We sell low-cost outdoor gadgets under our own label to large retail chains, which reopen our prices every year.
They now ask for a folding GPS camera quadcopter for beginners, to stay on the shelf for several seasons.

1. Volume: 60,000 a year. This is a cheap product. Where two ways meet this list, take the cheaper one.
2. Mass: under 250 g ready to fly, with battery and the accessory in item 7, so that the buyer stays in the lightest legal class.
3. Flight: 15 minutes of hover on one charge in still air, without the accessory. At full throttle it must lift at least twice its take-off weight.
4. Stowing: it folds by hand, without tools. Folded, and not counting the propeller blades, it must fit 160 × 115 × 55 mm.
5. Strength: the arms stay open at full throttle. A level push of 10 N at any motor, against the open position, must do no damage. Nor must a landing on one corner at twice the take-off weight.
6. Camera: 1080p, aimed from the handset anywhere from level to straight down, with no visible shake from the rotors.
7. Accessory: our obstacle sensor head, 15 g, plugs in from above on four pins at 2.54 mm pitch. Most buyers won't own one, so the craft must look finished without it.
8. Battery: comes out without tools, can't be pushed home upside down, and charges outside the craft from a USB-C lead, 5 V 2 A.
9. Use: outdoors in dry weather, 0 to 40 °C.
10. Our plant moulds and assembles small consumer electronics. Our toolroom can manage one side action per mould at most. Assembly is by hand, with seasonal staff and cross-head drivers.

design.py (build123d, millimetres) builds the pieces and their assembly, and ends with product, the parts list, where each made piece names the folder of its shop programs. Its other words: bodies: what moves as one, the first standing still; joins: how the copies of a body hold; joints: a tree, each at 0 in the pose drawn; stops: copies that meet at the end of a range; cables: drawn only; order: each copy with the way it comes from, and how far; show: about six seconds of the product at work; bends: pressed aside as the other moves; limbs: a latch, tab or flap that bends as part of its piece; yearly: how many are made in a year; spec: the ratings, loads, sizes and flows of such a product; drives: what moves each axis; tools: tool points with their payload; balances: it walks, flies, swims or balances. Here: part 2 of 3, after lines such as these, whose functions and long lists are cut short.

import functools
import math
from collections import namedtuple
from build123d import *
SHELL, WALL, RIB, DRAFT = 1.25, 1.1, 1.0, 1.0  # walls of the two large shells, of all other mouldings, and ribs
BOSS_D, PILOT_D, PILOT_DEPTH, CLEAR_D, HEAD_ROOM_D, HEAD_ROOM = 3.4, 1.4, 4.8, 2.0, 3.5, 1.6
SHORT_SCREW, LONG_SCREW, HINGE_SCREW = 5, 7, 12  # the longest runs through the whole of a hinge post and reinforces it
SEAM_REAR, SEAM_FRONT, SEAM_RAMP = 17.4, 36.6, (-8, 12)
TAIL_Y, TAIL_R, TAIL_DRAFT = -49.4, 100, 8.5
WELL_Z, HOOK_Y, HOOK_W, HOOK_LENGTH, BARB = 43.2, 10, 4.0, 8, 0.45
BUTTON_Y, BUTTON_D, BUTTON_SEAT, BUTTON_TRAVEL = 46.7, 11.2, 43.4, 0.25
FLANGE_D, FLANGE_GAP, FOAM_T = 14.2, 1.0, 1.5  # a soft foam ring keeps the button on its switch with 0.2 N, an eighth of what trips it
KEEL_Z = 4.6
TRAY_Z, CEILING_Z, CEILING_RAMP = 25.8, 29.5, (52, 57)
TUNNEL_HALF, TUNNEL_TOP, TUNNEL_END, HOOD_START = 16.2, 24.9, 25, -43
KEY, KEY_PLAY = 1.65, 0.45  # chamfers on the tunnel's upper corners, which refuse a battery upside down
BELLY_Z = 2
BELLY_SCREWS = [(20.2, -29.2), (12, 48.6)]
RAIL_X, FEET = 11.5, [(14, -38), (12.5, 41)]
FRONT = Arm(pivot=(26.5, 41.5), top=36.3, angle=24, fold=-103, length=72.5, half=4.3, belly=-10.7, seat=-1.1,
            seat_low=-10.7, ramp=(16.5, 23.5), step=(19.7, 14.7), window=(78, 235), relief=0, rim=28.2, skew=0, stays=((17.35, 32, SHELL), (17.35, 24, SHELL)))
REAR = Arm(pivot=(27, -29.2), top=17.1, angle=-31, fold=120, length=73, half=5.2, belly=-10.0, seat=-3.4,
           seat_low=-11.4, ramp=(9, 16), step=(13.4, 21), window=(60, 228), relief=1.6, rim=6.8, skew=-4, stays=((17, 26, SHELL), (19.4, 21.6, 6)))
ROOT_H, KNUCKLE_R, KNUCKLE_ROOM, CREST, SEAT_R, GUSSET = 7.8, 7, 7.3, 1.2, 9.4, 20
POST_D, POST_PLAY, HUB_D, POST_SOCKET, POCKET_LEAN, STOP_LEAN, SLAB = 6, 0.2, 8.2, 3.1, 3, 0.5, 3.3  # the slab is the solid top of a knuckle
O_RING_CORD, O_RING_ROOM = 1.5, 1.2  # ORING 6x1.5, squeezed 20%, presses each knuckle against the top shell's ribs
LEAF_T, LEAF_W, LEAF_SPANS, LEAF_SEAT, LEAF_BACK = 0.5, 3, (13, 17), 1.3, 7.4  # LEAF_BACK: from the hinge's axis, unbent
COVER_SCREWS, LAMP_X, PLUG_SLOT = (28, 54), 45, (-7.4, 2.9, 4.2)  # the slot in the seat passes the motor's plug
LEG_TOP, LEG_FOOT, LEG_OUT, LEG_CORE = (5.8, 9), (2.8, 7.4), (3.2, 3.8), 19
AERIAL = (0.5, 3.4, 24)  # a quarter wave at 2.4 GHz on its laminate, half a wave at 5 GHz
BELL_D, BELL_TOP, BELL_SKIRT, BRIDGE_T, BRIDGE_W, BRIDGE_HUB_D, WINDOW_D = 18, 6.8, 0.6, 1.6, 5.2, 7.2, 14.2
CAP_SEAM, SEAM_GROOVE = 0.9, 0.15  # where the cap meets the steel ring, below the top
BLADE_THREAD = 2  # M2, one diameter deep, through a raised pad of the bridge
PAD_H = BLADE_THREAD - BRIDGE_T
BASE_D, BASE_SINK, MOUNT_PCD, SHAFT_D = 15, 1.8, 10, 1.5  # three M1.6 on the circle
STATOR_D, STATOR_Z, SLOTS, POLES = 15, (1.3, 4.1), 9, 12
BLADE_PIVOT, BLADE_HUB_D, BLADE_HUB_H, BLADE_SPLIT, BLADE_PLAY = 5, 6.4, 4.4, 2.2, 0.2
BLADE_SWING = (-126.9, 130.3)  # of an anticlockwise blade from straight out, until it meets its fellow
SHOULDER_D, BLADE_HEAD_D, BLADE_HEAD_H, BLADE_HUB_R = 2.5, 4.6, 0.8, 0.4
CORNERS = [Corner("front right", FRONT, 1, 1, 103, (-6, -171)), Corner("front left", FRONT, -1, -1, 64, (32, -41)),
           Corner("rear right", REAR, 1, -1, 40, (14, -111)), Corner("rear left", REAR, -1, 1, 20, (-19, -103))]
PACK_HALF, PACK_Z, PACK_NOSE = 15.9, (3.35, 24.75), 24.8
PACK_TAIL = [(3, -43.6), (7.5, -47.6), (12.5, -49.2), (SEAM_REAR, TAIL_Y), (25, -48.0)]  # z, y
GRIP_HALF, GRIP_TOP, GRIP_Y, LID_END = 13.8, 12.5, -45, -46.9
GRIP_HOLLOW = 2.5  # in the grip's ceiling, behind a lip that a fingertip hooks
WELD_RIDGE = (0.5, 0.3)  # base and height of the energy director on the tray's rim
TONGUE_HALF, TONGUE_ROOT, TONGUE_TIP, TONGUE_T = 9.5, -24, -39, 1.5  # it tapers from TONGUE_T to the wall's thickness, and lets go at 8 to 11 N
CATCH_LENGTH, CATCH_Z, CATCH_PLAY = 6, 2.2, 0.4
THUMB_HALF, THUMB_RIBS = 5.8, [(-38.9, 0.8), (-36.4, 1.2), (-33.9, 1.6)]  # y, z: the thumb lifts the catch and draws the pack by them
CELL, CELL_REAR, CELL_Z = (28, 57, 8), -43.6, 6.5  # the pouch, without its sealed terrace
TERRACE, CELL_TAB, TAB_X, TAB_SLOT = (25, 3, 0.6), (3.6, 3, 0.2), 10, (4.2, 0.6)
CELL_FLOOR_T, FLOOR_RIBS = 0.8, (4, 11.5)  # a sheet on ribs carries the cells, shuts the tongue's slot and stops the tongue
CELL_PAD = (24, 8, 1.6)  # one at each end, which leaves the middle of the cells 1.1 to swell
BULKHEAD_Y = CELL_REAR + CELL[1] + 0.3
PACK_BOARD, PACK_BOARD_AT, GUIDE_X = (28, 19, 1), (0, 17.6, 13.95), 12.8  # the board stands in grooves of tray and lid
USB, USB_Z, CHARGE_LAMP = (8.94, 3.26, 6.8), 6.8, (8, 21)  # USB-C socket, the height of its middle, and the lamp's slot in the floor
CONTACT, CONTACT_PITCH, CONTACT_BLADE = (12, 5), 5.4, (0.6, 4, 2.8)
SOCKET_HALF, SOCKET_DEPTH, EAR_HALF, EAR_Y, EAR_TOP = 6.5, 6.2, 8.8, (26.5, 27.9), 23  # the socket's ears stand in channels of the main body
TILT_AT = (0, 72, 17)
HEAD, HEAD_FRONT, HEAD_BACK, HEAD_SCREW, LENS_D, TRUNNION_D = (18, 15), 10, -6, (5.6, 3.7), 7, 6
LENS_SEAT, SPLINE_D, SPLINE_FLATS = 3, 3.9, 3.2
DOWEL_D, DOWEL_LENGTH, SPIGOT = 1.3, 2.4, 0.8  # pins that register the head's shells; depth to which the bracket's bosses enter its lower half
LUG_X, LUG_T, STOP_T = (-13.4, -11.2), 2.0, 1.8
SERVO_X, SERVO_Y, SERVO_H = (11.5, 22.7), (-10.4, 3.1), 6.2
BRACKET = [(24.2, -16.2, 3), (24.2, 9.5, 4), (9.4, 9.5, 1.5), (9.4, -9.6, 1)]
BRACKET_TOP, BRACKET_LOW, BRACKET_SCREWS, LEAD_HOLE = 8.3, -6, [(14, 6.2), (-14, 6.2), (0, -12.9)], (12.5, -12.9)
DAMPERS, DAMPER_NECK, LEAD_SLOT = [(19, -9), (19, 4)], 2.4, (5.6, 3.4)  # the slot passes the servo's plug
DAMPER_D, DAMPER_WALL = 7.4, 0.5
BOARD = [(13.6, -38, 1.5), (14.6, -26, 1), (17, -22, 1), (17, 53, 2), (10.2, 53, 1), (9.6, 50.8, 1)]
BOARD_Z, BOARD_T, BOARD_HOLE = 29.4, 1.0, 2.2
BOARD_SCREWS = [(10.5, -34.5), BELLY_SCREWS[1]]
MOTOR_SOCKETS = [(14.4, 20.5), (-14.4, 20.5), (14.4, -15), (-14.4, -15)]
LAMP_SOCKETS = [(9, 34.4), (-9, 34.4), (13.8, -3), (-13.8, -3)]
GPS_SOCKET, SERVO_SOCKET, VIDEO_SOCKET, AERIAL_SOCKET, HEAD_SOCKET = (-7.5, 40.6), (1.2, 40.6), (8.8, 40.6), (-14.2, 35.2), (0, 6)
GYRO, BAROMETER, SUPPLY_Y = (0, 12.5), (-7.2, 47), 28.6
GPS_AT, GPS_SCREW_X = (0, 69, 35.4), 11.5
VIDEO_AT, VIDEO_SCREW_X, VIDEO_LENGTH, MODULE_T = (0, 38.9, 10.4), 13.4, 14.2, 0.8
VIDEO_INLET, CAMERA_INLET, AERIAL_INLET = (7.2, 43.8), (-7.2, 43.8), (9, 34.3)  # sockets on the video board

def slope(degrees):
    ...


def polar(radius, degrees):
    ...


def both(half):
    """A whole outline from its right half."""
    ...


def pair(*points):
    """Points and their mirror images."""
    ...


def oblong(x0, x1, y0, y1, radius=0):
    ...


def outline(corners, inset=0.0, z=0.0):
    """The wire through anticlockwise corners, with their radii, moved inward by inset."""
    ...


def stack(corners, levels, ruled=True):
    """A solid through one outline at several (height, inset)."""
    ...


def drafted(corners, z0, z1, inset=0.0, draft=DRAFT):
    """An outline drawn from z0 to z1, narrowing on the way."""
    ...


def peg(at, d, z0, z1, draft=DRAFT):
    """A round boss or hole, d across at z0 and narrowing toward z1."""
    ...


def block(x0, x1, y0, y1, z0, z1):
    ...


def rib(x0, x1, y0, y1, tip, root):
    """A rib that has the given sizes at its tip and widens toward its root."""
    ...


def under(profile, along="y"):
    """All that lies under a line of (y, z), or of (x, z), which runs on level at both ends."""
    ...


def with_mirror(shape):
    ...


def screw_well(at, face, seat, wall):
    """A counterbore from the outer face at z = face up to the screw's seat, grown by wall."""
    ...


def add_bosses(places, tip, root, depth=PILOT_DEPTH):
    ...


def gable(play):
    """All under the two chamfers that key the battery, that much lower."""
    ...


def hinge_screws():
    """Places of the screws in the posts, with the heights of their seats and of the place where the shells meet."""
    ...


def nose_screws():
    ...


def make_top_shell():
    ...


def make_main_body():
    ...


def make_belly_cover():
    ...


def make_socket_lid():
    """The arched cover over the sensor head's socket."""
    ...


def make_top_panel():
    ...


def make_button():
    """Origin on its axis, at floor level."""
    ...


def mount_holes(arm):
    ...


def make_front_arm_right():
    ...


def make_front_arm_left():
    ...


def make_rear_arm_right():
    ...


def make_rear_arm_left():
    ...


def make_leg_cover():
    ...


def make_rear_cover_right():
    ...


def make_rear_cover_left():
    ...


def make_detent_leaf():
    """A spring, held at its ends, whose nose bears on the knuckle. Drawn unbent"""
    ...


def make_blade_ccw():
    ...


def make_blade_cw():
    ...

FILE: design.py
# ---------------------------------------------------------------- battery
def pack_form(wall):
    """The battery case, or the room that far inside it."""
    low, high = PACK_Z[0] + wall, PACK_Z[1] - wall
    plan = oblong(-PACK_HALF, PACK_HALF, -60, PACK_NOSE, 1.5)
    form = stack(plan, [(low, wall + (SEAM_REAR - low) * slope(DRAFT)), (SEAM_REAR, wall), (high, wall + (high - SEAM_REAR) * slope(DRAFT))])
    centre = TAIL_Y + TAIL_R
    profile = [(0, centre, PACK_TAIL[0][0]), *((0, y + 1.1 * wall, z) for z, y in PACK_TAIL), (0, centre, PACK_TAIL[-1][0])]
    end = Solid.revolve(Face(Wire.make_polygon(profile)), 120, Axis((0, centre, 0), (0, 0, 1))).rotate(Axis((0, centre, 0), (0, 0, 1)), -60)
    grip = drafted(oblong(-GRIP_HALF, GRIP_HALF, -60, GRIP_Y), GRIP_TOP + GRIP_HOLLOW + wall, 0, -wall, -DRAFT)
    if not wall:  # the lip
        grip &= under([(0, GRIP_TOP)]) + peg((0, centre), 2 * (centre - PACK_TAIL[2][1] - WALL), GRIP_TOP - 0.1, SEAM_REAR, 3)
    return (form & end) - grip


def before_tail(play=0.0):
    """All ahead of the tail wall, which belongs to the tray up to its full height."""
    return peg((0, TAIL_Y + TAIL_R), 2 * (TAIL_Y + TAIL_R - LID_END - play + slope(3)), PACK_Z[1] + 1, 0, 3)


def contact_window():
    return block(-CONTACT[0] / 2 - 0.1, CONTACT[0] / 2 + 0.1, PACK_NOSE - 3, PACK_NOSE + 1, SEAM_REAR - CONTACT[1] / 2 - 0.05, SEAM_REAR + CONTACT[1] / 2 + 0.05)


def cell_middle(k):
    """Height of the terrace and the tabs of the lower (0) or upper (1) cell."""
    return CELL_Z + (k + 0.5) * CELL[2]


def add_board_seat(bulkhead_tip, buttress_tip, root):
    """A bulkhead that stops the cells, a buttress from it to the board's back, and a flared groove for each edge of the board"""
    side, way = PACK_HALF - WALL / 2 - 0.2, math.copysign(1, root - SEAM_REAR)
    y0, y1 = PACK_BOARD_AT[1] - 0.2, PACK_BOARD_AT[1] + PACK_BOARD[2] + 0.2
    guides = rib(GUIDE_X, side, y0 - RIB, y0, SEAM_REAR, root) + rib(GUIDE_X, side, y1, y1 + RIB, SEAM_REAR, root)
    guides -= drafted(oblong(0, side, y0, y1), SEAM_REAR + way * 0.5, SEAM_REAR - way * 0.1, draft=-30)
    bulkhead = rib(-side, side, BULKHEAD_Y, BULKHEAD_Y + RIB, bulkhead_tip, root) + rib(-RIB / 2, RIB / 2, BULKHEAD_Y + 0.5, y0 + 0.1, buttress_tip, root)
    add((bulkhead + with_mirror(guides)) & gable(KEY_PLAY + WALL / 2))


def weld_ridge():
    """The energy director on the tray's rim. It is drawn as moulded, into the lid: the ultrasonic weld melts it"""
    (base, height), plan = WELD_RIDGE, oblong(-PACK_HALF, PACK_HALF, -60, PACK_NOSE, 1.5)
    inner, outer = (stack(plan, [(SEAM_REAR, WALL / 2 + side * base / 2), (SEAM_REAR + height, WALL / 2 + side * 0.03)]) for side in (1, -1))
    return ((outer - inner) & before_tail(0.3)) - block(-CONTACT[0] / 2 - 1, CONTACT[0] / 2 + 1, 0, 30, 0, 30)


def make_battery_tray():
    floor, lip, bed = PACK_Z[0] + WALL, SEAM_REAR + 1.4, CELL_Z - CELL_FLOOR_T
    tongue = [(TONGUE_TIP, floor), (TONGUE_TIP, CATCH_Z), (TONGUE_TIP + 3, CATCH_Z), (TONGUE_TIP + CATCH_LENGTH, PACK_Z[0]), (TONGUE_ROOT + 0.5, PACK_Z[0]),
              (TONGUE_ROOT + 0.5, PACK_Z[0] + TONGUE_T)]
    with BuildPart() as tray:
        add(pack_form(0))
        add((pack_form(WALL) + block(-20, 20, -60, 30, SEAM_REAR, 30)) & before_tail(), mode=Mode.SUBTRACT)
        # ribs under the cells' floor, the board's seat, tabs that set the lid, and the notch of the contacts
        for x, start in zip(FLOOR_RIBS, (TONGUE_ROOT + 0.5, CELL_REAR - 0.5)):
            add(with_mirror(rib(x - RIB / 2, x + RIB / 2, start, BULKHEAD_Y + 0.5, bed, floor - 0.3)))
        add([rib(-FLOOR_RIBS[1], FLOOR_RIBS[1], y, y + RIB, bed, floor - 0.3) for y in (TONGUE_TIP - 1.2 - RIB, TONGUE_ROOT)])
        add_board_seat(cell_middle(0) - TERRACE[2], CELL_Z + 1, floor - 0.3)
        inner = PACK_HALF - WALL - 0.1
        for y0, y1, root in ((PACK_NOSE - 3.4, PACK_NOSE - WALL - 0.1, floor - 0.3), (LID_END + 0.5, GRIP_Y + 0.8, GRIP_TOP + GRIP_HOLLOW + 0.5)):
            add(with_mirror(rib(inner - RIB, inner, y0, y1, lip, SEAM_REAR)))
            add(with_mirror(rib(inner - RIB - 0.05, inner + 0.5, y0 - 0.05, y1 + 0.3, SEAM_REAR, root)))
        add(contact_window(), mode=Mode.SUBTRACT)
        # holes of the charging socket and its lamp, and the sprung tongue with its catch and thumb ribs
        with BuildSketch(Plane.XY.offset(PACK_Z[0] - 1)):
            with Locations((0, PACK_BOARD_AT[1] + PACK_BOARD[2] + USB[1] / 2)):
                RectangleRounded(USB[0] + 0.4, USB[1] + 0.4, 1.2)
            with Locations(CHARGE_LAMP):
                SlotOverall(4.4, 1.5, rotation=90)
            with Locations((0, TONGUE_ROOT)):
                Rectangle(2 * TONGUE_HALF + 2, TONGUE_ROOT - TONGUE_TIP + 1, align=(Align.CENTER, Align.MAX))
        extrude(amount=bed - PACK_Z[0] + 1.5, mode=Mode.SUBTRACT)
        with BuildSketch(Plane.YZ):
            Polygon(*tongue, align=None)
        extrude(amount=TONGUE_HALF, both=True)
        add([rib(-THUMB_HALF, THUMB_HALF, y, y + RIB, z, PACK_Z[0] + 0.3) for y, z in THUMB_RIBS])
        add(weld_ridge())
    return tray.part


def make_battery_lid():
    with BuildPart() as lid:
        add(pack_form(0) & gable(KEY_PLAY))
        add(pack_form(WALL) & gable(KEY_PLAY + 1.4 * WALL), mode=Mode.SUBTRACT)
        split(bisect_by=Plane.XY.offset(SEAM_REAR), keep=Keep.TOP)
        add(before_tail(0.03), mode=Mode.INTERSECT)
        add_board_seat(cell_middle(1) + TERRACE[2], cell_middle(1) + TERRACE[2], PACK_Z[1] - WALL + 0.3)
        add(contact_window(), mode=Mode.SUBTRACT)
    return lid.part


def make_cell_floor():
    with BuildPart() as sheet:
        with BuildSketch():
            RectangleRounded(CELL[0], CELL[1], 1)
        extrude(amount=CELL_FLOOR_T)
    return sheet.part


def tab_slots():
    """Places on the battery board, whose y points down; each tab lies on the lower side of its slot."""
    return [(side * TAB_X, PACK_BOARD_AT[2] - cell_middle(k) - (TAB_SLOT[1] - CELL_TAB[2]) / 2) for k, side in ((1, 1), (1, -1), (0, -1), (0, 1))]


def make_battery_board():
    """Protection and charger of the two cells"""
    with BuildPart() as board:
        with BuildSketch():
            RectangleRounded(*PACK_BOARD[:2], 1)
            with Locations(tab_slots()):
                SlotOverall(*TAB_SLOT, mode=Mode.SUBTRACT)
        extrude(amount=PACK_BOARD[2])
    return board.part


def make_main_board():
    """Flight controller and four motor drivers"""
    with BuildPart() as board:
        with BuildSketch():
            add(Face(outline(both(BOARD))))
            with Locations(pair(*BOARD_SCREWS)):
                Circle(BOARD_HOLE / 2, mode=Mode.SUBTRACT)
        extrude(amount=BOARD_T)
    return board.part


# ---------------------------------------------------------------- camera
# The head's frame: origin on the tilt axis, x along it, z along the line of sight.
def head_form(wall, end):
    way, chamfer = (1, 1.2) if end > 0 else (-1, 0.8)
    plan = oblong(-HEAD[0] / 2, HEAD[0] / 2, -HEAD[1] / 2, HEAD[1] / 2, 3)
    return stack(plan, [(-way * wall, wall), (end - way * (chamfer + 0.4 * wall), wall + 0.15), (end - way * wall, 0.7 * wall + chamfer)])


def head_screws():
    return [HEAD_SCREW, (-HEAD_SCREW[0], -HEAD_SCREW[1])]


def head_dowels():
    return [(-x, y) for x, y in head_screws()]


def spline(x0, x1):
    """The servo's output, with two flats."""
    return Solid.make_cylinder(SPLINE_D / 2, x1 - x0, Plane.YZ.offset(x0)) & block(x0, x1, -9, 9, -SPLINE_FLATS / 2, SPLINE_FLATS / 2)


def add_trunnions(way):
    """Half of each hollow trunnion: the right one takes the servo's output, the left one the lead."""
    half, wall = block(-20, 20, -9, 9, min(0, 9 * way), max(0, 9 * way)), HEAD[0] / 2 - WALL / 2
    add([Solid.make_cylinder(TRUNNION_D / 2, length, Plane.YZ.offset(x)) & half for x, length in ((wall, SERVO_X[0] - 0.3 - wall), (LUG_X[0] - 0.1, 0.1 - LUG_X[0] - wall))])
    add([spline(wall - 1, 13), Solid.make_cylinder(1.8, 7, Plane.YZ.offset(-14))], mode=Mode.SUBTRACT)


def make_camera_front():
    with BuildPart() as shell:
        add(head_form(0, HEAD_FRONT))
        add(peg((0, 0), LENS_D + 3, HEAD_FRONT - 0.5, HEAD_FRONT + 1, 10))
        add([head_form(WALL, HEAD_FRONT), peg((0, 0), LENS_D + 0.3, 5, HEAD_FRONT + 2, 0)], mode=Mode.SUBTRACT)
        add_trunnions(1)
        for x, y in head_screws() + head_dowels():
            corner = drafted(oblong(*sorted((x, 1.5 * x)), *sorted((y, 1.7 * y))), 0.8, HEAD_FRONT, draft=-0.6)
            add(corner & head_form(WALL / 2, HEAD_FRONT))
        add_bosses(head_screws() + head_dowels(), 0.8, HEAD_FRONT - WALL / 2, LONG_SCREW - WALL)
    return shell.part


def make_camera_back():
    with BuildPart() as shell:
        add(head_form(0, HEAD_BACK))
        towers = [peg(at, HEAD_ROOM_D + 2, 2, HEAD_BACK, -DRAFT) for at in head_screws()]
        add(head_form(WALL, HEAD_BACK) - towers, mode=Mode.SUBTRACT)
        add([screw_well(at, HEAD_BACK, -WALL, 0) for at in head_screws()] + [peg(at, CLEAR_D, -2, 1, 0) for at in head_screws()], mode=Mode.SUBTRACT)
        for at in head_dowels():  # a post under the module, and a pointed pin through it into the front shell
            add([peg(at, DOWEL_D + 1, 0, HEAD_BACK + WALL / 2, -DRAFT), peg(at, DOWEL_D, 0, DOWEL_LENGTH, 0) & peg(at, DOWEL_D - 0.4, DOWEL_LENGTH, 0, -30)])
        add(rib(*LUG_X, -LUG_T / 2, LUG_T / 2, -5, -2))  # lug that meets the bracket's stops
        add_trunnions(-1)
    return shell.part


def bracket_form(wall, end):
    way = math.copysign(1, end)
    return stack(both(BRACKET), [(-way * wall, wall), (end - way * (1 + 0.4 * wall), wall + 0.15), (end - way * wall, 0.75 * wall + 0.6)])


def trunnion_seats():
    return [Solid.make_cylinder(TRUNNION_D / 2 + 0.12, 2, Plane.YZ.offset(x)) for x in (9, -11)]


def make_bracket_top():
    root = BRACKET_TOP - WALL / 2
    with BuildPart() as half:
        add(bracket_form(0, BRACKET_TOP))
        add([bracket_form(WALL, BRACKET_TOP), *trunnion_seats()], mode=Mode.SUBTRACT)
        add(rib(-0.6, 0.6, BRACKET[0][1] + 0.7, BRACKET[-1][1] - 0.7, 0, root - 0.3))
        add([rib(x - 1, x + 1, y + 1, BRACKET[1][1] - 0.7, 0, root - 0.3) for x, y in BRACKET_SCREWS[:2]])
        add_bosses(BRACKET_SCREWS, -SPIGOT, root)
        add(rib(SERVO_X[0] + 1, SERVO_X[1] - 1, -3, -3 + RIB, SERVO_H / 2, root))  # holds the servo down
        add(rib(LUG_X[0], -10, LUG_T / 2 + 0.25, LUG_T / 2 + 0.25 + STOP_T, TRUNNION_D / 2 + 0.4, root - 0.3))  # stop, camera down
        with BuildSketch(Plane.XY.offset(BRACKET_TOP)):
            with Locations(pair(*DAMPERS)):
                Circle(DAMPER_NECK / 2)
            with Locations(pair(LEAD_HOLE)):
                RectangleRounded(*LEAD_SLOT, 0.5)
        extrude(amount=-1.2 * WALL, mode=Mode.SUBTRACT)
    return half.part


def make_bracket_bottom():
    root = BRACKET_LOW + WALL / 2
    with BuildPart() as half:
        add(bracket_form(0, BRACKET_LOW))
        towers = [peg(at, HEAD_ROOM_D + 2 * RIB, 2, BRACKET_LOW, -DRAFT) for at in BRACKET_SCREWS]
        add([bracket_form(WALL, BRACKET_LOW) - towers, *trunnion_seats()], mode=Mode.SUBTRACT)
        for at in BRACKET_SCREWS:  # screw well, clearance hole, and a chamfered seat for the boss of the upper half
            add([screw_well(at, BRACKET_LOW, -SPIGOT - WALL, 0), peg(at, CLEAR_D, -3, 1, 0), peg(at, BOSS_D + 0.1, -SPIGOT, 1, -DRAFT), peg(at, BOSS_D, -0.35, 0.1, -30)], mode=Mode.SUBTRACT)
        # the servo's cradle
        for y in (SERVO_Y[0] + 2, SERVO_Y[1] - 3):
            add(rib(SERVO_X[0] + 1, SERVO_X[1] - 1, y, y + RIB, -SERVO_H / 2, root))
        for y in (SERVO_Y[0] - 0.1 - RIB, SERVO_Y[1] + 0.1):
            add(rib(18, SERVO_X[1] - 1, y, y + RIB, 0, root))
        add(rib(LUG_X[0], -10, -5.3, -5.3 + STOP_T, -LUG_T / 2 - 0.25, root + 0.5))  # stop, camera level
    return half.part


# ---------------------------------------------------------------- bought parts
def add_turned(*profile):
    """Revolves (radius, z) about the z axis."""
    add(Solid.revolve(Face(Wire.make_polygon([(r, 0, z) for r, z in profile])), 360, Axis.Z))


def cross_recess(top, span, depth):
    return [block(-a / 2, a / 2, -b / 2, b / 2, top - depth, top + 1) for a, b in ((span, 0.45), (0.45, span))]


def make_case_screw(length):
    """TAPPING 1.7"""
    with BuildPart() as screw:
        add_turned((0, -length), (0.15, -length), (0.85, 1.36 - length), (0.85, 0), (1.6, 0), (1.6, 0.8), (1.1, 1.4), (0, 1.4))
        add(cross_recess(1.4, 1.7, 0.8), mode=Mode.SUBTRACT)
    return screw.part


def make_motor_screw():
    """ISO 7045 M1.6x3"""
    with BuildPart() as screw:
        add_turned((0, -3), (0.6, -3), (0.8, -2.8), (0.8, 0), (1.6, 0), (1.6, 0.55), (1, 1.3), (0, 1.3))
        add(cross_recess(1.3, 1.7, 0.8), mode=Mode.SUBTRACT)
    return screw.part


def make_blade_screw():
    """Origin where its shoulder bears on the bell's pad; the blade stays free."""
    neck = BLADE_HUB_H - BLADE_HEAD_H
    with BuildPart() as screw:
        add_turned((0, -BLADE_THREAD), (1, -BLADE_THREAD), (1, 0), (SHOULDER_D / 2, 0), (SHOULDER_D / 2, neck), (BLADE_HEAD_D / 2, neck),
                   (BLADE_HEAD_D / 2, BLADE_HUB_H - 0.2), (BLADE_HEAD_D / 2 - 0.3, BLADE_HUB_H), (0, BLADE_HUB_H))
        add(cross_recess(BLADE_HUB_H, 2.2, 1.1), mode=Mode.SUBTRACT)
    return screw.part


def make_motor_base():
    with BuildPart() as base:
        add_turned((2, -BASE_SINK), (BASE_D / 2, -BASE_SINK), (BASE_D / 2, BELL_SKIRT), (2.6, BELL_SKIRT), (2.6, 4.9), (2, 4.9),
                   (2, 2.9), (1.6, 2.9), (1.6, 2 - BASE_SINK), (2, 2 - BASE_SINK))
        with BuildSketch(Plane.XY.offset(-BASE_SINK)):
            with PolarLocations(MOUNT_PCD / 2, 3):
                Circle(0.8)
            with Locations((-BASE_D / 2, 0)):
                Rectangle(4.8, 3.6)
        extrude(amount=BASE_SINK + BELL_SKIRT, mode=Mode.SUBTRACT)
    return base.part


def make_motor_bearing():
    """681X"""
    with BuildPart() as bearing:
        add_turned((SHAFT_D / 2 + 0.01, 0), (2, 0), (2, 2), (SHAFT_D / 2 + 0.01, 2))
    return bearing.part


def make_motor_stator():
    with BuildPart() as stator:
        with BuildSketch(Plane.XY.offset(STATOR_Z[0])):
            Circle(STATOR_D / 2)
            Circle(STATOR_D / 2 - 0.6, mode=Mode.SUBTRACT)
            with PolarLocations(STATOR_D / 2, SLOTS, 180 / SLOTS):
                Rectangle(2, 1, mode=Mode.SUBTRACT)
            with PolarLocations(5.2, SLOTS):
                Rectangle(3.8, 1.2)
            Circle(3.7)
            Circle(2.6, mode=Mode.SUBTRACT)
        extrude(amount=STATOR_Z[1] - STATOR_Z[0])
    return stator.part


def make_motor_winding():
    """Nine coils and the ring of wire that links them."""
    height, middle = STATOR_Z[1] - STATOR_Z[0], sum(STATOR_Z) / 2
    with BuildPart() as coil:
        for start, width in ((4.2, 2.6), (5.4, 3.2)):
            with BuildSketch(Plane.YZ.offset(start)):
                with Locations((0, middle)):
                    RectangleRounded(width, height + 1.4, 0.9)
                    Rectangle(1.2, height, mode=Mode.SUBTRACT)
            extrude(amount=1.2)
    with BuildPart() as winding:
        with PolarLocations(0, SLOTS):
            add(coil.part)
        add_turned((3.9, STATOR_Z[0] - 0.6), (4.6, STATOR_Z[0] - 0.6), (4.6, STATOR_Z[0] - 0.1), (3.9, STATOR_Z[0] - 0.1))
    return winding.part


def make_motor_bell():
    r, under_top, seam = BELL_D / 2, BELL_TOP - BRIDGE_T, BELL_TOP - CAP_SEAM
    with BuildPart() as bell:
        add_turned((SHAFT_D / 2, BELL_TOP), (r - 0.4, BELL_TOP), (r, BELL_TOP - 0.4), (r, seam + SEAM_GROOVE), (r - SEAM_GROOVE, seam), (r, seam - SEAM_GROOVE),
                   (r, BELL_SKIRT), (r - 0.55, BELL_SKIRT), (r - 0.55, under_top), (1.1, under_top), (1.1, under_top - 0.28), (SHAFT_D / 2, under_top - 0.28))
        with BuildSketch(Plane.XY.offset(under_top)) as windows:
            Circle(WINDOW_D / 2)
            Rectangle(BELL_D, BRIDGE_W, mode=Mode.SUBTRACT)
            Circle(BRIDGE_HUB_D / 2, mode=Mode.SUBTRACT)
            fillet(windows.vertices(), 0.9)
        extrude(amount=BRIDGE_T, mode=Mode.SUBTRACT)
        with Locations(pair((BLADE_PIVOT, 0, BELL_TOP + PAD_H))):
            Cylinder(BRIDGE_W / 2 - 0.1, PAD_H, align=(Align.CENTER, Align.CENTER, Align.MAX))
            Hole(1, BLADE_THREAD)
    return bell.part


def make_motor_magnets():
    with BuildPart() as magnets:
        with BuildSketch(Plane.XY.offset(STATOR_Z[0] - 0.3)):
            Circle(BELL_D / 2 - 0.55)
            Circle(STATOR_D / 2 + 0.2, mode=Mode.SUBTRACT)
            with PolarLocations(STATOR_D / 2 + 0.3, POLES):
                Rectangle(0.9, 0.6, mode=Mode.SUBTRACT)
        extrude(amount=STATOR_Z[1] - STATOR_Z[0] + 0.6)
    return magnets.part


def make_motor_shaft():
    """With its clip."""
    r, clip = SHAFT_D / 2, -BASE_SINK - 0.05
    with BuildPart() as shaft:
        add_turned((0, clip - 0.9), (r, clip - 0.9), (r, clip - 0.3), (1.4, clip - 0.3), (1.4, clip), (r, clip), (r, BELL_TOP - 0.25), (r - 0.2, BELL_TOP), (0, BELL_TOP))
    return shaft.part


def make_o_ring():
    """ORING 6x1.5"""
    with BuildPart() as ring:
        Torus((POST_D + O_RING_CORD) / 2, O_RING_CORD / 2)
    return ring.part


def make_button_foam():
    with BuildPart() as foam:
        with BuildSketch():
            Circle(FLANGE_D / 2)
            Circle(BUTTON_D / 2 + 0.25, mode=Mode.SUBTRACT)
        extrude(amount=-FOAM_T)
    return foam.part


def make_cell_pad():
    with BuildPart() as pad:
        Box(*CELL_PAD, align=(Align.CENTER, Align.CENTER, Align.MIN))
    return pad.part


def make_lamp():
    """A small board with its LED facing down"""
    with BuildPart() as lamp:
        add([block(-3.5, 3.5, -1.7, 1.7, 0, 0.6), block(-1.6, 1.6, -0.9, 0.9, -0.9, 0)])
    return lamp.part


def make_aerial():
    """A printed strip"""
    with BuildPart() as aerial:
        Box(*AERIAL, align=(Align.CENTER, Align.CENTER, Align.MIN))
    return aerial.part


def make_foot():
    """FOOT 6x2"""
    with BuildPart() as foot:
        add_turned((0, -2), (2.5, -2), (3, 0), (0, 0))
    return foot.part


def make_damper():
    """A thin bellows between two barbed necks. Origin on top of the bracket"""
    gap, neck, r, t = CEILING_Z - TILT_AT[2] - BRACKET_TOP, DAMPER_NECK / 2, DAMPER_D / 2, DAMPER_WALL
    barb = lambda plate: [(0.5, -plate - 1.2), (1.3, -plate - 1.2), (1.9, -plate - 0.3), (1.9, -plate), (neck, -plate), (neck, 0), (1.9, 0)]
    outside, inside = [(1.9, 0.5), (r - 0.5, 0.8), (r, 1.3)], [(r - t, 1.3 + 0.4 * t), (r - 0.5 - 0.3 * t, 0.8 + t), (1.7, 0.5 + t), (0.5, 0.5 + t)]
    upper = lambda points: [(x, gap - z) for x, z in reversed(points)]
    with BuildPart() as damper:
        add_turned(*barb(WALL), *outside, *upper(barb(SHELL) + outside), *upper(inside), *inside)
    return damper.part


def make_servo_case():
    """In the bracket's frame"""
    with BuildPart() as case:
        add(block(*SERVO_X, *SERVO_Y, -SERVO_H / 2, SERVO_H / 2))
        fillet(case.edges().filter_by(Axis.X), 0.6)
        add(Solid.make_cylinder(1.25, 3, Plane.YZ.offset(SERVO_X[0])), mode=Mode.SUBTRACT)
    return case.part


def make_servo_output():
    """In the head's frame"""
    with BuildPart() as output:
        add([spline(8.2, SERVO_X[0] - 0.1), Solid.make_cylinder(1.2, 3, Plane.YZ.offset(SERVO_X[0] - 0.1))])
    return output.part


def make_camera_module():
    with BuildPart() as module:
        with BuildSketch():
            RectangleRounded(HEAD[0] - 2.6, HEAD[1] - 2.6, 1.9)
            with Locations(head_screws()):
                Circle(CLEAR_D / 2, mode=Mode.SUBTRACT)
            with Locations(head_dowels()):
                Circle(DOWEL_D / 2 + 0.1, mode=Mode.SUBTRACT)
        extrude(amount=0.8)
        add(block(-3.5, 3.5, -3.5, 3.5, 0.8, LENS_SEAT))
    return module.part

def make_camera_lens():
    with BuildPart() as lens:
        add_turned((0, LENS_SEAT), (LENS_D / 2, LENS_SEAT), (LENS_D / 2, HEAD_FRONT + 0.6), (2.6, HEAD_FRONT + 0.6), (1.6, HEAD_FRONT), (0, HEAD_FRONT + 0.3))
    return lens.part


def add_module_board(width, length, screw_x):
    with BuildSketch() as board:
        RectangleRounded(width, length, 2)
        with GridLocations(2 * screw_x, 0, 2, 1):
            Circle(CLEAR_D / 2, mode=Mode.SUBTRACT)
    add(Solid.extrude(board.sketch.face(), (0, 0, MODULE_T)))


def make_gps_module():
    """Ceramic patch above, receiver and compass under a shield below"""
    with BuildPart() as module:
        add_module_board(2 * GPS_SCREW_X + 4.6, 18, GPS_SCREW_X)
        add([block(-7.5, 7.5, -7.5, 7.5, 0.8, 4.8), block(-7, 7, -7, 7, -2, 0)])
    return module.part


def make_video_board():
    """Shielded radio above, optical flow lens below"""
    with BuildPart() as module:
        add_module_board(2 * VIDEO_SCREW_X + 4.6, VIDEO_LENGTH, VIDEO_SCREW_X)
        add([block(-6, 6, -6, 2.5, MODULE_T, 2.8), block(-3.5, 3.5, -3.5, 3.5, -4.5, 0), peg((0, 0), 5, -4.5, BELLY_Z + 0.7 - VIDEO_AT[2], 0)])
    return module.part


def make_cell():
    """Pouch, sealed terrace and two tabs. Origin in the middle of its rear end"""
    with BuildPart() as cell:
        Box(*CELL, align=(Align.CENTER, Align.MIN, Align.CENTER))
        fillet(cell.edges().filter_by(Axis.Y), 1.5)
        with Locations((0, CELL[1])):
            Box(*TERRACE, align=(Align.CENTER, Align.MIN, Align.CENTER))
        with Locations(pair((TAB_X, CELL[1] + TERRACE[1]))):
            Box(*CELL_TAB, align=(Align.CENTER, Align.MIN, Align.CENTER))
    return cell.part


def make_charge_socket():
    """USB-C receptacle, 8.34 x 2.56 inside, with its mouth down. Origin in its middle"""
    with BuildPart() as socket:
        with BuildSketch():
            RectangleRounded(*USB[:2], 1.2)
        extrude(amount=USB[2] / 2, both=True)
        with BuildSketch(Plane.XY.offset(-USB[2] / 2)):
            RectangleRounded(8.34, 2.56, 1)
            Rectangle(6.69, 0.7, mode=Mode.SUBTRACT)
        extrude(amount=6.2, mode=Mode.SUBTRACT)
    return socket.part


def make_battery_contacts():
    """Two sprung slots with flared mouths, in a flanged block on the board. Origin on its face"""
    w, h, back = CONTACT[0] / 2, CONTACT[1] / 2, PACK_BOARD_AT[1] + PACK_BOARD[2] - TUNNEL_END
    inside, (t, length, height) = PACK_NOSE - WALL - 0.2 - TUNNEL_END, CONTACT_BLADE
    slot = oblong(-t / 2, t / 2, -height / 2, height / 2)
    with BuildPart() as contacts:
        add([block(-w, w, back, 0, -h, h), block(-w - 0.7, w + 0.7, inside - 1, inside, -h - 0.7, h + 0.7)])
        with Locations(pair((CONTACT_PITCH / 2, 0))):
            add(stack(slot, [(0, -0.7), (0.6, -0.1), (length + 0.3, -0.1)]), rotation=(90, 0, 0), mode=Mode.SUBTRACT)
    return contacts.part


def make_battery_socket():
    """Two pointed blades in a block with ears, on a stalk that is soldered through the main board. Origin on its face"""
    h, (t, length, height), (y0, y1) = CONTACT[1] / 2 + 0.5, CONTACT_BLADE, (y - TUNNEL_END for y in EAR_Y)
    middle = SUPPLY_Y - TUNNEL_END
    with BuildPart() as socket:
        add([block(-SOCKET_HALF, SOCKET_HALF, 0, SOCKET_DEPTH, -h, h), block(-4.8, 4.8, middle - 2.2, middle + 2.2, 0, BOARD_Z - SEAM_REAR)])
        add(stack(oblong(-EAR_HALF, EAR_HALF, y0, y1), [(-h, 0.5), (1 - h, 0), (EAR_TOP - SEAM_REAR, 0)]))
        with Locations(pair((CONTACT_PITCH / 2, 0))):
            add(stack(oblong(-t / 2, t / 2, -height / 2, height / 2), [(0, 0), (length - 0.6, 0), (length, 0.2)]), rotation=(90, 0, 0))
    return socket.part


def make_connector(ways, pitch, length, width, height):
    """A keyed plug in its upright socket, as one piece; only the socket is soldered"""
    with BuildPart() as connector:
        add([block(-length / 2, length / 2, -width / 2, width / 2, 0, 0.75 * height),
             block(0.4 - length / 2, length / 2 - 0.4, 0.3 - width / 2, width / 2 - 0.3, 0, height), block(-0.6, 0.6, 0, width / 2, 0, height)])
        with Locations((0, 0, height)), GridLocations(pitch, 0, ways, 1):
            Box(0.65 * pitch, 0.65 * pitch, 1, mode=Mode.SUBTRACT)
    return connector.part


def make_head_socket():
    """Four ways at 2.54 pitch"""
    height = WELL_Z - 0.2 - BOARD_Z - BOARD_T
    with BuildPart() as socket:
        add(block(-5.1, 5.1, -1.25, 1.25, 0, height))
        with Locations((0, 0, height)), GridLocations(2.54, 0, 4, 1):
            Box(1, 1, 10, mode=Mode.SUBTRACT)
    return socket.part


def make_switch():
    with BuildPart() as switch:
        add(block(-2.6, 2.6, -2.6, 2.6, 0, 1.1))
        add([peg((0, 0), 2.1, 0.5, 1.2, 0), peg((0, 0), 3.1, 0.6 - BUTTON_TRAVEL, 0.9, 0)], mode=Mode.SUBTRACT)
    return switch.part


def make_switch_key():
    with BuildPart() as key:
        add_turned((0, 0.6), (1.5, 0.6), (1.5, 0.9), (1, 0.9), (1, 1.5), (0, 1.5))
    return key.part


def make_barometer_foam():
    with BuildPart() as foam:
        add(block(-3, 3, -3, 3, 0, 3))
        add(block(-1.7, 1.7, -1.7, 1.7, 0, 1.4), mode=Mode.SUBTRACT)
    return foam.part


# ---------------------------------------------------------------- where things stand
def arm_frame(c):
    return Pos(c.side * c.arm.pivot[0], c.arm.pivot[1], c.arm.top) * Rot(0, 0, c.arm.angle if c.side > 0 else 180 - c.arm.angle)


def motor_frame(c):
    return arm_frame(c) * Pos(c.arm.length, 0, c.arm.seat)


def rotor_frame(c):
    return Pos(motor_frame(c).position) * Rot(0, 0, c.bridge)


def blade_frame(c, k):
    return Pos(motor_frame(c).position + Vector(*polar(BLADE_PIVOT, c.bridge + 180 * k), BELL_TOP + PAD_H)) * Rot(0, 0, c.blades[k])


def leaf_place(c):
    """The one leaf serves all four corners, two of them upside down."""
    side = Pos(c.side * c.arm.pivot[0], c.arm.pivot[1], c.arm.top - LEAF_W / 2 - 0.1) * Rot(0, 0, 90 + c.side * (c.arm.skew - 90))
    return side * Pos(-LEAF_BACK, 0) * Rot(0 if c.side * c.arm.fold > 0 else 180, 0, 0)


UPWARD = Rot(180, 0, 0)
BOARD_TOP, VIDEO_TOP = BOARD_Z + BOARD_T, VIDEO_AT[2] + MODULE_T
BRACKET_FRAME = Pos(TILT_AT)
HEAD_FRAME = Pos(TILT_AT) * Rot(-90, 0, 0)
LEG_SLOPE = ((LEG_TOP[0] - LEG_FOOT[0]) / 2 + LEG_OUT[0] - LEG_OUT[1]) / (FRONT.top + FRONT.belly)  # of the leg's outer wall, on which the aerial is stuck
AERIAL_FRAME = (Pos(FRONT.length + LEG_OUT[0] + LEG_TOP[0] / 2 - WALL - LEG_CORE * LEG_SLOPE, 0, FRONT.belly - LEG_CORE)
                * Rot(0, math.degrees(math.atan(LEG_SLOPE)), 0) * Pos(-AERIAL[0] / 2, 0))
MOTOR_PLUG, SIGNAL_PLUG, COAX_PLUG = (3.8, 8.1), (2.9, 6.3), (2.6, 2.4)  # width and mated height of JST EH, JST SH and U.FL
CAMERA_PLUG = (3.2, 1.6)  # and of the camera's micro-coax plug

if __name__ == "__main__":
    case_screw, long_screw, hinge_screw = make_case_screw(SHORT_SCREW), make_case_screw(LONG_SCREW), make_case_screw(HINGE_SCREW)
    motor_screw, blade_screw, leaf, lamp = make_motor_screw(), make_blade_screw(), make_detent_leaf(), make_lamp()
    base, bearing, stator, winding = make_motor_base(), make_motor_bearing(), make_motor_stator(), make_motor_winding()
    bell, magnets, shaft = make_motor_bell(), make_motor_magnets(), make_motor_shaft()
    blade_ccw, blade_cw, leg_cover, aerial, foot, damper, cell = make_blade_ccw(), make_blade_cw(), make_leg_cover(), make_aerial(), make_foot(), make_damper(), make_cell()
    motor_plug, lamp_plug = make_connector(3, 2.5, 10, *MOTOR_PLUG), make_connector(2, 1, 4, *SIGNAL_PLUG)
    video_plug, aerial_plug = make_connector(4, 1, 6, *SIGNAL_PLUG), make_connector(1, 1.5, 2.6, *COAX_PLUG)
    o_ring, cell_pad = make_o_ring(), make_cell_pad()
    front_right, front_left, rear_right, rear_left = CORNERS
    assembly = Compound(children=[
        Location((0, 0, 0)) * make_main_body(),  # Main body-1
        Location((0, 0, 0)) * make_top_shell(),  # Top shell-1
        Location((0, 0, 0)) * make_belly_cover(),  # Belly cover-1
        Location((0, 0, 0)) * make_socket_lid(),  # Socket lid-1
        Location((0, 0, 0)) * make_top_panel(),  # Top panel-1
        Location((0, BUTTON_Y, 0)) * make_button(),  # Button-1
        Location((0, BUTTON_Y, BUTTON_SEAT)) * make_button_foam(),  # Button foam-1
        *[Pos(*at, seat) * UPWARD * hinge_screw for at, seat, _ in hinge_screws()],  # Hinge screw
        *[Pos(*at, seat) * UPWARD * long_screw for at, seat, _ in nose_screws()],  # Nose screw
        *[Pos(*at, KEEL_Z - WALL) * UPWARD * case_screw for at in pair(*BELLY_SCREWS)],  # Belly screw
        *[Pos(*at, BELLY_Z) * foot for at in pair(*FEET)],  # Foot
        *[arm_frame(c) * Pos(0, 0, -ROOT_H - O_RING_ROOM / 2) * o_ring for c in CORNERS],  # Hinge O-ring
        arm_frame(front_right) * make_front_arm_right(),  # Front arm right-1
        arm_frame(front_left) * make_front_arm_left(),  # Front arm left-1
        arm_frame(rear_right) * make_rear_arm_right(),  # Rear arm right-1
        arm_frame(rear_left) * make_rear_arm_left(),  # Rear arm left-1
        *[arm_frame(c) * leg_cover for c in CORNERS[:2]],  # Leg cover
        arm_frame(rear_right) * make_rear_cover_right(),  # Rear cover right-1
        arm_frame(rear_left) * make_rear_cover_left(),  # Rear cover left-1
        *[arm_frame(c) * Pos(x, 0, c.arm.belly + HEAD_ROOM) * UPWARD * case_screw for c in CORNERS for x in COVER_SCREWS],  # Cover screw
        *[leaf_place(c) * leaf for c in CORNERS],  # Detent leaf
        *[arm_frame(c) * Pos(LAMP_X, 0, c.arm.belly + WALL) * lamp for c in CORNERS],  # Lamp
        *[arm_frame(c) * AERIAL_FRAME * aerial for c in CORNERS[:2]],  # Aerial
        *[motor_frame(c) * base for c in CORNERS],  # Motor base
        *[motor_frame(c) * Pos(0, 0, z) * bearing for c in CORNERS for z in (-BASE_SINK, 2.9)],  # Motor bearing
        *[motor_frame(c) * stator for c in CORNERS],  # Motor stator
        *[motor_frame(c) * winding for c in CORNERS],  # Motor winding
        *[rotor_frame(c) * bell for c in CORNERS],  # Motor bell
        *[rotor_frame(c) * magnets for c in CORNERS],  # Motor magnets
        *[rotor_frame(c) * shaft for c in CORNERS],  # Motor shaft
        *[arm_frame(c) * Pos(*at, c.arm.seat - BASE_SINK - WALL) * UPWARD * motor_screw for c in CORNERS for at in mount_holes(c.arm)],  # Motor screw, thread lock
        *[blade_frame(c, k) * blade_ccw for c in CORNERS if c.spin > 0 for k in (0, 1)],  # Propeller blade CCW
        *[blade_frame(c, k) * blade_cw for c in CORNERS if c.spin < 0 for k in (0, 1)],  # Propeller blade CW
        *[blade_frame(c, k) * blade_screw for c in CORNERS for k in (0, 1)],  # Blade screw
        Location((0, 0, BOARD_Z)) * make_main_board(),  # Main board-1
        *[Pos(*at, BOARD_TOP) * case_screw for at in pair(*BOARD_SCREWS)],  # Board screw
        *[Pos(*at, BOARD_TOP) * Rot(0, 0, 90) * motor_plug for at in MOTOR_SOCKETS],  # Motor plug
        *[Pos(*at, BOARD_TOP) * Rot(0, 0, 90) * lamp_plug for at in LAMP_SOCKETS],  # Lamp plug
        Location((*GPS_SOCKET, BOARD_TOP)) * make_connector(6, 1, 8, *SIGNAL_PLUG),  # GPS plug-1
        *[Pos(*at, z) * video_plug for at, z in ((VIDEO_SOCKET, BOARD_TOP), (VIDEO_INLET, VIDEO_TOP))],  # Video plug
        Location((*SERVO_SOCKET, BOARD_TOP)) * make_connector(3, 1, 5, *SIGNAL_PLUG),  # Servo plug-1
        *[Pos(*at, z) * aerial_plug for at, z in ((AERIAL_SOCKET, BOARD_TOP), (AERIAL_INLET, VIDEO_TOP))],  # Aerial plug
        Location((*CAMERA_INLET, VIDEO_TOP)) * make_connector(1, 1.5, 5.2, *CAMERA_PLUG),  # Camera plug-1
        Location((*HEAD_SOCKET, BOARD_TOP)) * make_head_socket(),  # Sensor head socket-1
        Location((0, BUTTON_Y, BOARD_TOP)) * make_switch(),  # Power switch-1
        Location((0, BUTTON_Y, BOARD_TOP)) * make_switch_key(),  # Power switch key-1
        Location((*BAROMETER, BOARD_TOP)) * make_barometer_foam(),  # Barometer foam-1
        Location(GPS_AT) * make_gps_module(),  # GPS module-1
        Location(VIDEO_AT) * make_video_board(),  # Video board-1
        *[Pos(at) * Pos(side * x, 0, MODULE_T) * case_screw for at, x in ((GPS_AT, GPS_SCREW_X), (VIDEO_AT, VIDEO_SCREW_X)) for side in (1, -1)],  # Module screw
        Location((0, TUNNEL_END, SEAM_REAR)) * make_battery_socket(),  # Battery socket-1
        Location((0, 0, 0)) * make_battery_tray(),  # Battery tray-1
        Location((0, 0, 0)) * make_battery_lid(),  # Battery lid-1
        Location((0, CELL_REAR + CELL[1] / 2, CELL_Z - CELL_FLOOR_T)) * make_cell_floor(),  # Cell floor-1
        *[Pos(0, CELL_REAR, cell_middle(k)) * Rot(0, 180 * k, 0) * cell for k in (0, 1)],  # Cell
        *[Pos(0, CELL_REAR + y, CELL_Z + 2 * CELL[2]) * cell_pad for y in (CELL_PAD[1] / 2 + 1, CELL[1] - CELL_PAD[1] / 2 - 1)],  # Cell pad
        Location(PACK_BOARD_AT, (-90, 0, 0)) * make_battery_board(),  # Battery board-1
        Location((0, TUNNEL_END, SEAM_REAR)) * make_battery_contacts(),  # Battery contacts-1
        Location((0, PACK_BOARD_AT[1] + PACK_BOARD[2] + USB[1] / 2, USB_Z)) * make_charge_socket(),  # Charge socket-1
        BRACKET_FRAME * make_bracket_top(),  # Bracket top-1
        BRACKET_FRAME * make_bracket_bottom(),  # Bracket bottom-1
        *[BRACKET_FRAME * Pos(*at, -SPIGOT - WALL) * UPWARD * case_screw for at in BRACKET_SCREWS],  # Bracket screw
        *[BRACKET_FRAME * Pos(*at, BRACKET_TOP) * damper for at in pair(*DAMPERS)],  # Damper
        BRACKET_FRAME * make_servo_case(),  # Servo case-1
        HEAD_FRAME * make_servo_output(),  # Servo output-1
        HEAD_FRAME * make_camera_front(),  # Camera front-1
        HEAD_FRAME * make_camera_back(),  # Camera back-1
        HEAD_FRAME * make_camera_module(),  # Camera module-1
        HEAD_FRAME * make_camera_lens(),  # Camera lens-1
        *[HEAD_FRAME * Pos(*at, -WALL) * UPWARD * long_screw for at in head_screws()],  # Camera screw
    ])


# ---------------------------------------------------------------- the product
def copies(name, *numbers):
    return [f"{name}-{n}" for n in numbers]


def point(frame, x=0, y=0, z=0):
    return [round(v, 2) for v in (frame * Pos(x, y, z)).position]


def turned(angle):
    return (angle + 180) % 360 - 180


def swung(c, k):
    """How far a blade at rest stands from straight out."""
    return turned(c.blades[k] - c.bridge - 180 * k)


def moulded(name, material="ABS", finish="#1e2021 plastic"):
    return {name: {"folder": name.lower().replace(" ", "_"), "material": material, "finish": finish}}


def bought(name, material, finish, grams, **more):
    return {"bought": name, "material": material, "finish": finish, "grams": grams, **more}


def thread(d, pitch, at, z0, z1, male=False):
    return {"male": male, "d": d, "pitch": pitch, "from": [*at, z0], "to": [*at, z1]}


ARMS = ["Front arm right-1", "Front arm left-1", "Rear arm right-1", "Rear arm left-1"]
COVERS = ["Leg cover-1", "Leg cover-2", "Rear cover right-1", "Rear cover left-1"]
BLADES = [copies("Propeller blade CCW", 1, 2), copies("Propeller blade CW", 1, 2), copies("Propeller blade CW", 3, 4), copies("Propeller blade CCW", 3, 4)]
MOTOR = "brushless outrunner motor 1503, 2400 KV, 7.4 V 25 W, sensorless (position from back EMF)"
SERVO = "micro servo 2 g, 5 V, 0.02 N m, with reduction gears and potentiometer"
CAMERA_UNIT = "camera module 1080p with lens, 3.3 V 0.4 W"
SWITCH = "tact switch 5.2 x 5.2 x 1.5, 1.6 N, with its dome spring"
CATCH_LIFT = 4.6  # degrees: 1.2 at the tip, which lies 0.9 deep in its window
UP, DOWN = [0, 0, 1], [0, 0, -1]

pieces = {
    **moulded("Main body"), **moulded("Top shell"), **moulded("Belly cover"), **moulded("Socket lid"), **moulded("Top panel"), **moulded("Button"),
    **moulded("Front arm right", "PA6-GF30"), **moulded("Front arm left", "PA6-GF30"), **moulded("Rear arm right", "PA6-GF30"), **moulded("Rear arm left", "PA6-GF30"),
    **moulded("Leg cover"), **moulded("Rear cover right"), **moulded("Rear cover left"),
    **moulded("Propeller blade CCW", "PA6-GF30", "#2e3234 plastic"), **moulded("Propeller blade CW", "PA6-GF30", "#2e3234 plastic"),
    **moulded("Battery tray"), **moulded("Battery lid"), **moulded("Bracket top"), **moulded("Bracket bottom"), **moulded("Camera front"), **moulded("Camera back"),
    "Detent leaf": {"folder": "detent_leaf", "material": "stainless spring steel 301", "finish": "stainless steel", "flexible": True},
    "Cell floor": {"folder": "cell_floor", "material": "PC V0", "finish": "black plastic"},
    "Main board": {"folder": "main_board", "material": "FR4", "finish": "#16301f plastic"},
    "Battery board": {"folder": "battery_board", "material": "FR4", "finish": "green plastic"},
    **{f"{name} screw": {"bought": "TAPPING 1.7x5", "finish": "blackened steel"} for name in ("Belly", "Cover", "Board", "Module", "Bracket")},
    **{f"{name} screw": {"bought": "TAPPING 1.7x7", "finish": "blackened steel"} for name in ("Nose", "Camera")},
    "Hinge screw": {"bought": "TAPPING 1.7x12", "finish": "blackened steel"},
    "Motor screw, thread lock": {"bought": "ISO7045 M1.6x3", "finish": "blackened steel"},
    "Blade screw": bought("propeller shoulder screw M2, shoulder 2.5 x 3.6, class 10.9, cross recess, thread lock patch", "steel", "#8a8378 steel", 0.25, threads=[thread(2, 0.4, (0, 0), 0, -BLADE_THREAD, True)]),
    "Motor base": bought(MOTOR, "aluminium", "aluminium", 0.9, threads=[thread(1.6, 0.35, polar(MOUNT_PCD / 2, 120 * k), -BASE_SINK, BELL_SKIRT) for k in range(3)]),
    "Motor bearing": bought(MOTOR, "steel", "steel", 0.15),
    "Motor stator": bought(MOTOR, "steel", "#35502c paint", 1.8),
    "Motor winding": bought(MOTOR, "copper", "copper", 1.6),
    "Motor bell": bought(MOTOR, "steel", "aluminium", 2.7, threads=[thread(2, 0.4, at, BELL_TOP + PAD_H, BELL_TOP - BRIDGE_T) for at in pair((BLADE_PIVOT, 0))]),
    "Motor magnets": bought(MOTOR, "steel", "nickel", 0.9),
    "Motor shaft": bought(MOTOR, "steel", "steel", 0.15),
    "Hinge O-ring": {"bought": "ORING 6x1.5", "material": "silicone", "finish": "black rubber"},  # greased; a spring, not a seal
    "Button foam": bought("ring of open-cell PU foam, 4 kPa at 40%, 11.7 x 14.2 x 1.5, adhesive on both faces", "foam", "black foam", 0.01),
    "Cell pad": bought("foam pad 24 x 8 x 1.6, self-adhesive", "foam", "black foam", 0.03),
    "Lamp": bought("LED lamp board 5 V 0.1 W, with its resistor", "FR4", "white plastic", 0.1),
    "Aerial": bought("printed monopole antenna 2.4 and 5 GHz, 24 x 3.4, on coax", "FR4", "black plastic", 0.3),
    "Foot": {"bought": "FOOT 6x2", "finish": "black rubber"},
    "Damper": bought("gimbal damper bellows 7.4 x 4.2, 30 Shore A", "silicone", "grey rubber", 0.1),
    "Servo case": bought(SERVO, "ABS", "#27408b plastic", 1.9),
    "Servo output": bought(SERVO, "acetal (POM)", "white plastic", 0.1),
    "Camera module": bought(CAMERA_UNIT, "FR4", "#1d3f73 plastic", 0.8),
    "Camera lens": bought(CAMERA_UNIT, "glass", "#0b0d14 plastic", 0.7),
    "GPS module": bought("GPS and compass module with ceramic patch antenna, 5 V 0.2 W", "FR4", "#b99a78 plastic", 5.5),
    "Video board": bought("5 GHz Wi-Fi video module with optical flow camera, 5 V 1.5 W", "FR4", "#1d3f73 plastic", 3),
    "Cell": bought("lithium polymer pouch cell 802860, 3.7 V 1.5 Ah, 15 C", "aluminium", "aluminium", 31),
    "Battery contacts": bought("battery blade connector, female, 2 ways, through-hole, 15 A", "PA6", "black plastic", 0.8),
    "Battery socket": bought("battery blade connector, male, 2 blades, raised, through-hole, 15 A", "PA6", "black plastic", 1.6),
    "Charge socket": bought("USB-C socket, 6 pins, power only, 5 V 3 A", "steel", "nickel", 0.6),
    "Motor plug": bought("JST EH plug and socket, 3 ways, 3 A", "PA6", "white plastic", 0.4),
    **{f"{name} plug": bought(f"JST SH plug and socket, {ways} ways, 1 A", "PA6", "white plastic", 0.1) for name, ways in (("Lamp", 2), ("GPS", 6), ("Video", 4), ("Servo", 3))},
    "Aerial plug": bought("U.FL plug and socket", "brass", "brass", 0.05),
    "Camera plug": bought("micro-coax plug and socket, 12 ways, 0.25 pitch", "PA6", "nickel", 0.05),
    "Sensor head socket": bought("raised pin socket, 4 ways, 2.54 pitch", "PA6", "black plastic", 0.5),
    "Power switch": bought(SWITCH, "PA6", "steel", 0.08),
    "Power switch key": bought(SWITCH, "PA6", "black plastic", 0.01),
    "Barometer foam": bought("open-cell foam cap 6 x 6 x 3, self-adhesive", "foam", "black foam", 0.02),
}

CAMERA = ["Camera front-1", "Camera back-1", "Camera module-1", "Camera lens-1", "Servo output-1", *copies("Camera screw", 1, 2)]
PACK = ["Battery tray-1", "Battery lid-1", "Cell floor-1", *copies("Cell", 1, 2), *copies("Cell pad", 1, 2), "Battery board-1", "Battery contacts-1", "Charge socket-1"]
ON_BOARD = [*copies("Motor plug", 1, 2, 3, 4), *copies("Lamp plug", 1, 2, 3, 4), "GPS plug-1", "Servo plug-1", "Video plug-1", "Aerial plug-1", "Sensor head socket-1"]
ON_VIDEO_BOARD = ["Video plug-2", "Aerial plug-2", "Camera plug-1"]

# The button is not fast to the switch's key: its foam ring presses it there, so the two move as one
bodies = {"frame": ["Main body-1"], "camera": CAMERA, "battery": PACK, "button": ["Button-1", "Power switch key-1"]}
# The battery case is welded ultrasonically, on the ridge of the tray's rim
# Cells, their floor, pads, foams, feet, lamps and aerials are stuck by adhesive tape, and the button's foam to the button too
joins = [["Top panel-1", "Top shell-1", "glue"], ["Socket lid-1", "Top shell-1", "snap"], ["Battery lid-1", "Battery tray-1", "weld"],
         ["Cell-1", "Cell floor-1", "glue"], ["Cell-2", "Cell-1", "glue"], *([name, "Cell-2", "glue"] for name in copies("Cell pad", 1, 2)), ["Button foam-1", "Top shell-1", "glue"],
         *([name, "Battery board-1", "solder"] for name in ("Battery contacts-1", "Charge socket-1", *copies("Cell", 1, 2))),
         *([name, "Video board-1", "solder"] for name in ON_VIDEO_BOARD),
         ["Camera lens-1", "Camera module-1", "glue"], ["Barometer foam-1", "Main board-1", "glue"],
         *([name, "Main board-1", "solder"] for name in (*ON_BOARD, "Battery socket-1", "Power switch-1")),
         *([name, "Belly cover-1", "glue"] for name in copies("Foot", 1, 2, 3, 4)),
         *([name, holder, "snap"] for name in copies("Damper", 1, 2, 3, 4) for holder in ("Bracket top-1", "Main body-1"))]
joints, stops, drives, arm_steps, blade_steps = [], [], [], [], []
for n, (c, arm, cover, blades) in enumerate(zip(CORNERS, ARMS, COVERS, BLADES), 1):
    fixed = [f"Motor base-{n}", *copies("Motor bearing", 2 * n - 1, 2 * n), f"Motor stator-{n}", f"Motor winding-{n}"]
    turning = [f"Motor bell-{n}", f"Motor magnets-{n}", f"Motor shaft-{n}"]
    motor_screws, cover_screws, blade_screws = copies("Motor screw, thread lock", 3 * n - 2, 3 * n - 1, 3 * n), copies("Cover screw", 2 * n - 1, 2 * n), copies("Blade screw", 2 * n - 1, 2 * n)
    in_cover = [f"Lamp-{n}", *([f"Aerial-{n}"] if c.arm is FRONT else [])]
    bodies[f"{c.name} arm"] = [arm, cover, *fixed, *motor_screws, *cover_screws, *in_cover]
    bodies[f"{c.name} rotor"] = [*turning, *blade_screws]
    joins += [[name, cover, "glue"] for name in in_cover]
    joints += [{"name": f"{c.name} fold", "type": "hinge", "on": "frame", "moves": f"{c.name} arm", "at": point(arm_frame(c)), "axis": [0, 0, c.side],
                "range": sorted((0, c.arm.fold)), "holds_by": [f"Detent leaf-{n}", arm]},
               {"name": f"{c.name} rotor", "type": "hinge", "on": f"{c.name} arm", "moves": f"{c.name} rotor", "at": point(motor_frame(c)), "axis": [0, 0, c.spin]}]
    for k, blade in enumerate(blades):
        bodies[f"{c.name} blade {k + 1}"] = [blade]
        ends = sorted(round(c.spin * end - swung(c, k), 1) for end in BLADE_SWING)
        joints.append({"name": f"{c.name} blade {k + 1}", "type": "hinge", "on": f"{c.name} rotor", "moves": f"{c.name} blade {k + 1}", "at": point(blade_frame(c, k)), "axis": UP,
                       "range": ends, "after": {f"{c.name} blade {2 - k}": -swung(c, 1 - k)}, "holds_by": "load"})
        stops += [{"joint": f"{c.name} blade {k + 1}", "at": end, "between": blades} for end in ends]
    stops += [{"joint": f"{c.name} fold", "at": end, "between": [arm, "Main body-1"]} for end in (0, c.arm.fold)]
    drives.append({"joint": f"{c.name} rotor", "by": [f"Motor stator-{n}", f"Motor magnets-{n}"], "rated": 0.008, "peak": 0.012, "speed": 84000, "brake": False})
    arm_steps += [{"group": f"{c.name} cover", "steps": [{"put": [cover]}, {"put": in_cover, "from": UP, "travel": 25}]},
                  {"group": f"{c.name} arm", "steps": [{"put": [arm]}, {"put": [*fixed, *turning], "from": UP, "travel": 15}, {"put": motor_screws, "from": DOWN, "travel": 15},
                                                       {"put": [f"@{c.name} cover"], "from": DOWN, "travel": 15}, {"put": cover_screws, "from": DOWN, "travel": 15}]},
                  {"put": [f"Hinge O-ring-{n}"], "from": UP, "travel": 35}, {"put": [f"@{c.name} arm"], "from": UP, "travel": 45}, {"put": [f"Detent leaf-{n}"], "from": UP, "travel": 30}]
    blade_steps += [{"put": blades, "from": UP, "travel": 15}, {"put": blade_screws, "from": UP, "travel": 15}]


def blades_at(c, bridge, headings):
    """Joint values that give the bridge and the two blades those headings, with the arm open."""
    turn = turned(bridge - c.bridge)
    swing = lambda k: turned(headings[k] - bridge - 180 * k) - swung(c, k)
    return {f"{c.name} rotor": turn * c.spin, **{f"{c.name} blade {k + 1}": swing(k) for k in (0, 1)}}


def stowed(c):
    """Both blades laid back toward the hinge, on the side that folds outward."""
    inward, out = (c.arm.angle + 180 if c.side > 0 else -c.arm.angle), c.side * math.copysign(1, c.arm.fold)
    return blades_at(c, inward + 115 * out, (inward + 44 * out, inward + 18 * out))


for joint, c, rear in zip([j for j in joints if j["name"].endswith("fold")], CORNERS, CORNERS[2:] * 2):
    joint["after"] = {**stowed(c), **stowed(rear), **({f"{rear.name} fold": REAR.fold} if c.arm is FRONT else {})}

joints += [
    {"name": "camera tilt", "type": "hinge", "on": "frame", "moves": "camera", "at": list(TILT_AT), "axis": [-1, 0, 0], "range": [0, 90]},
    {"name": "battery slide", "type": "slide", "on": "frame", "moves": "battery", "at": [0, 0, SEAM_REAR], "axis": [0, -1, 0], "range": [0, 75],
     "comes_out": True, "after": {"battery catch": CATCH_LIFT}, "holds_by": ["Battery tray-1", "Belly cover-1"]},
    {"name": "power button", "type": "slide", "on": "frame", "moves": "button", "at": [0, BUTTON_Y, BUTTON_SEAT], "axis": DOWN, "range": [0, BUTTON_TRAVEL],
     "holds_by": ["Power switch key-1", "Power switch-1"]},
]
stops += [{"joint": "battery slide", "at": 0, "between": ["Battery contacts-1", "Battery socket-1"]},
          {"joint": "power button", "at": 0, "between": ["Power switch key-1", "Power switch-1"]},
          {"joint": "power button", "at": BUTTON_TRAVEL, "between": ["Power switch key-1", "Power switch-1"]}]
drives.append({"joint": "camera tilt", "by": ["Servo case-1", "Servo output-1"], "rated": 0.01, "peak": 0.02, "speed": 60, "brake": False})

order = [
    {"put": ["Main body-1"]},
    {"group": "camera", "steps": [{"put": ["Camera front-1"]}, {"put": ["Camera module-1", "Camera lens-1"], "from": [0, -1, 0], "travel": 15},
                                  {"put": ["Servo case-1", "Servo output-1"], "from": [0, -1, 0], "travel": 15},
                                  {"put": ["Camera back-1"], "from": [0, -1, 0], "travel": 15}, {"put": copies("Camera screw", 1, 2), "from": [0, -1, 0], "travel": 15}]},
    {"group": "gimbal", "steps": [{"put": ["Bracket top-1"]}, {"put": copies("Damper", 1, 2, 3, 4), "from": UP, "travel": 8}, {"put": ["@camera"], "from": DOWN, "travel": 20},
                                  {"put": ["Bracket bottom-1"], "from": DOWN, "travel": 15}, {"put": copies("Bracket screw", 1, 2, 3), "from": DOWN, "travel": 15}]},
    {"put": ["@gimbal"], "from": DOWN, "travel": 30},
    {"group": "video", "steps": [{"put": ["Video board-1"]}, {"put": ON_VIDEO_BOARD, "from": UP, "travel": 10}]},
    {"put": ["@video"], "from": UP, "travel": 40},
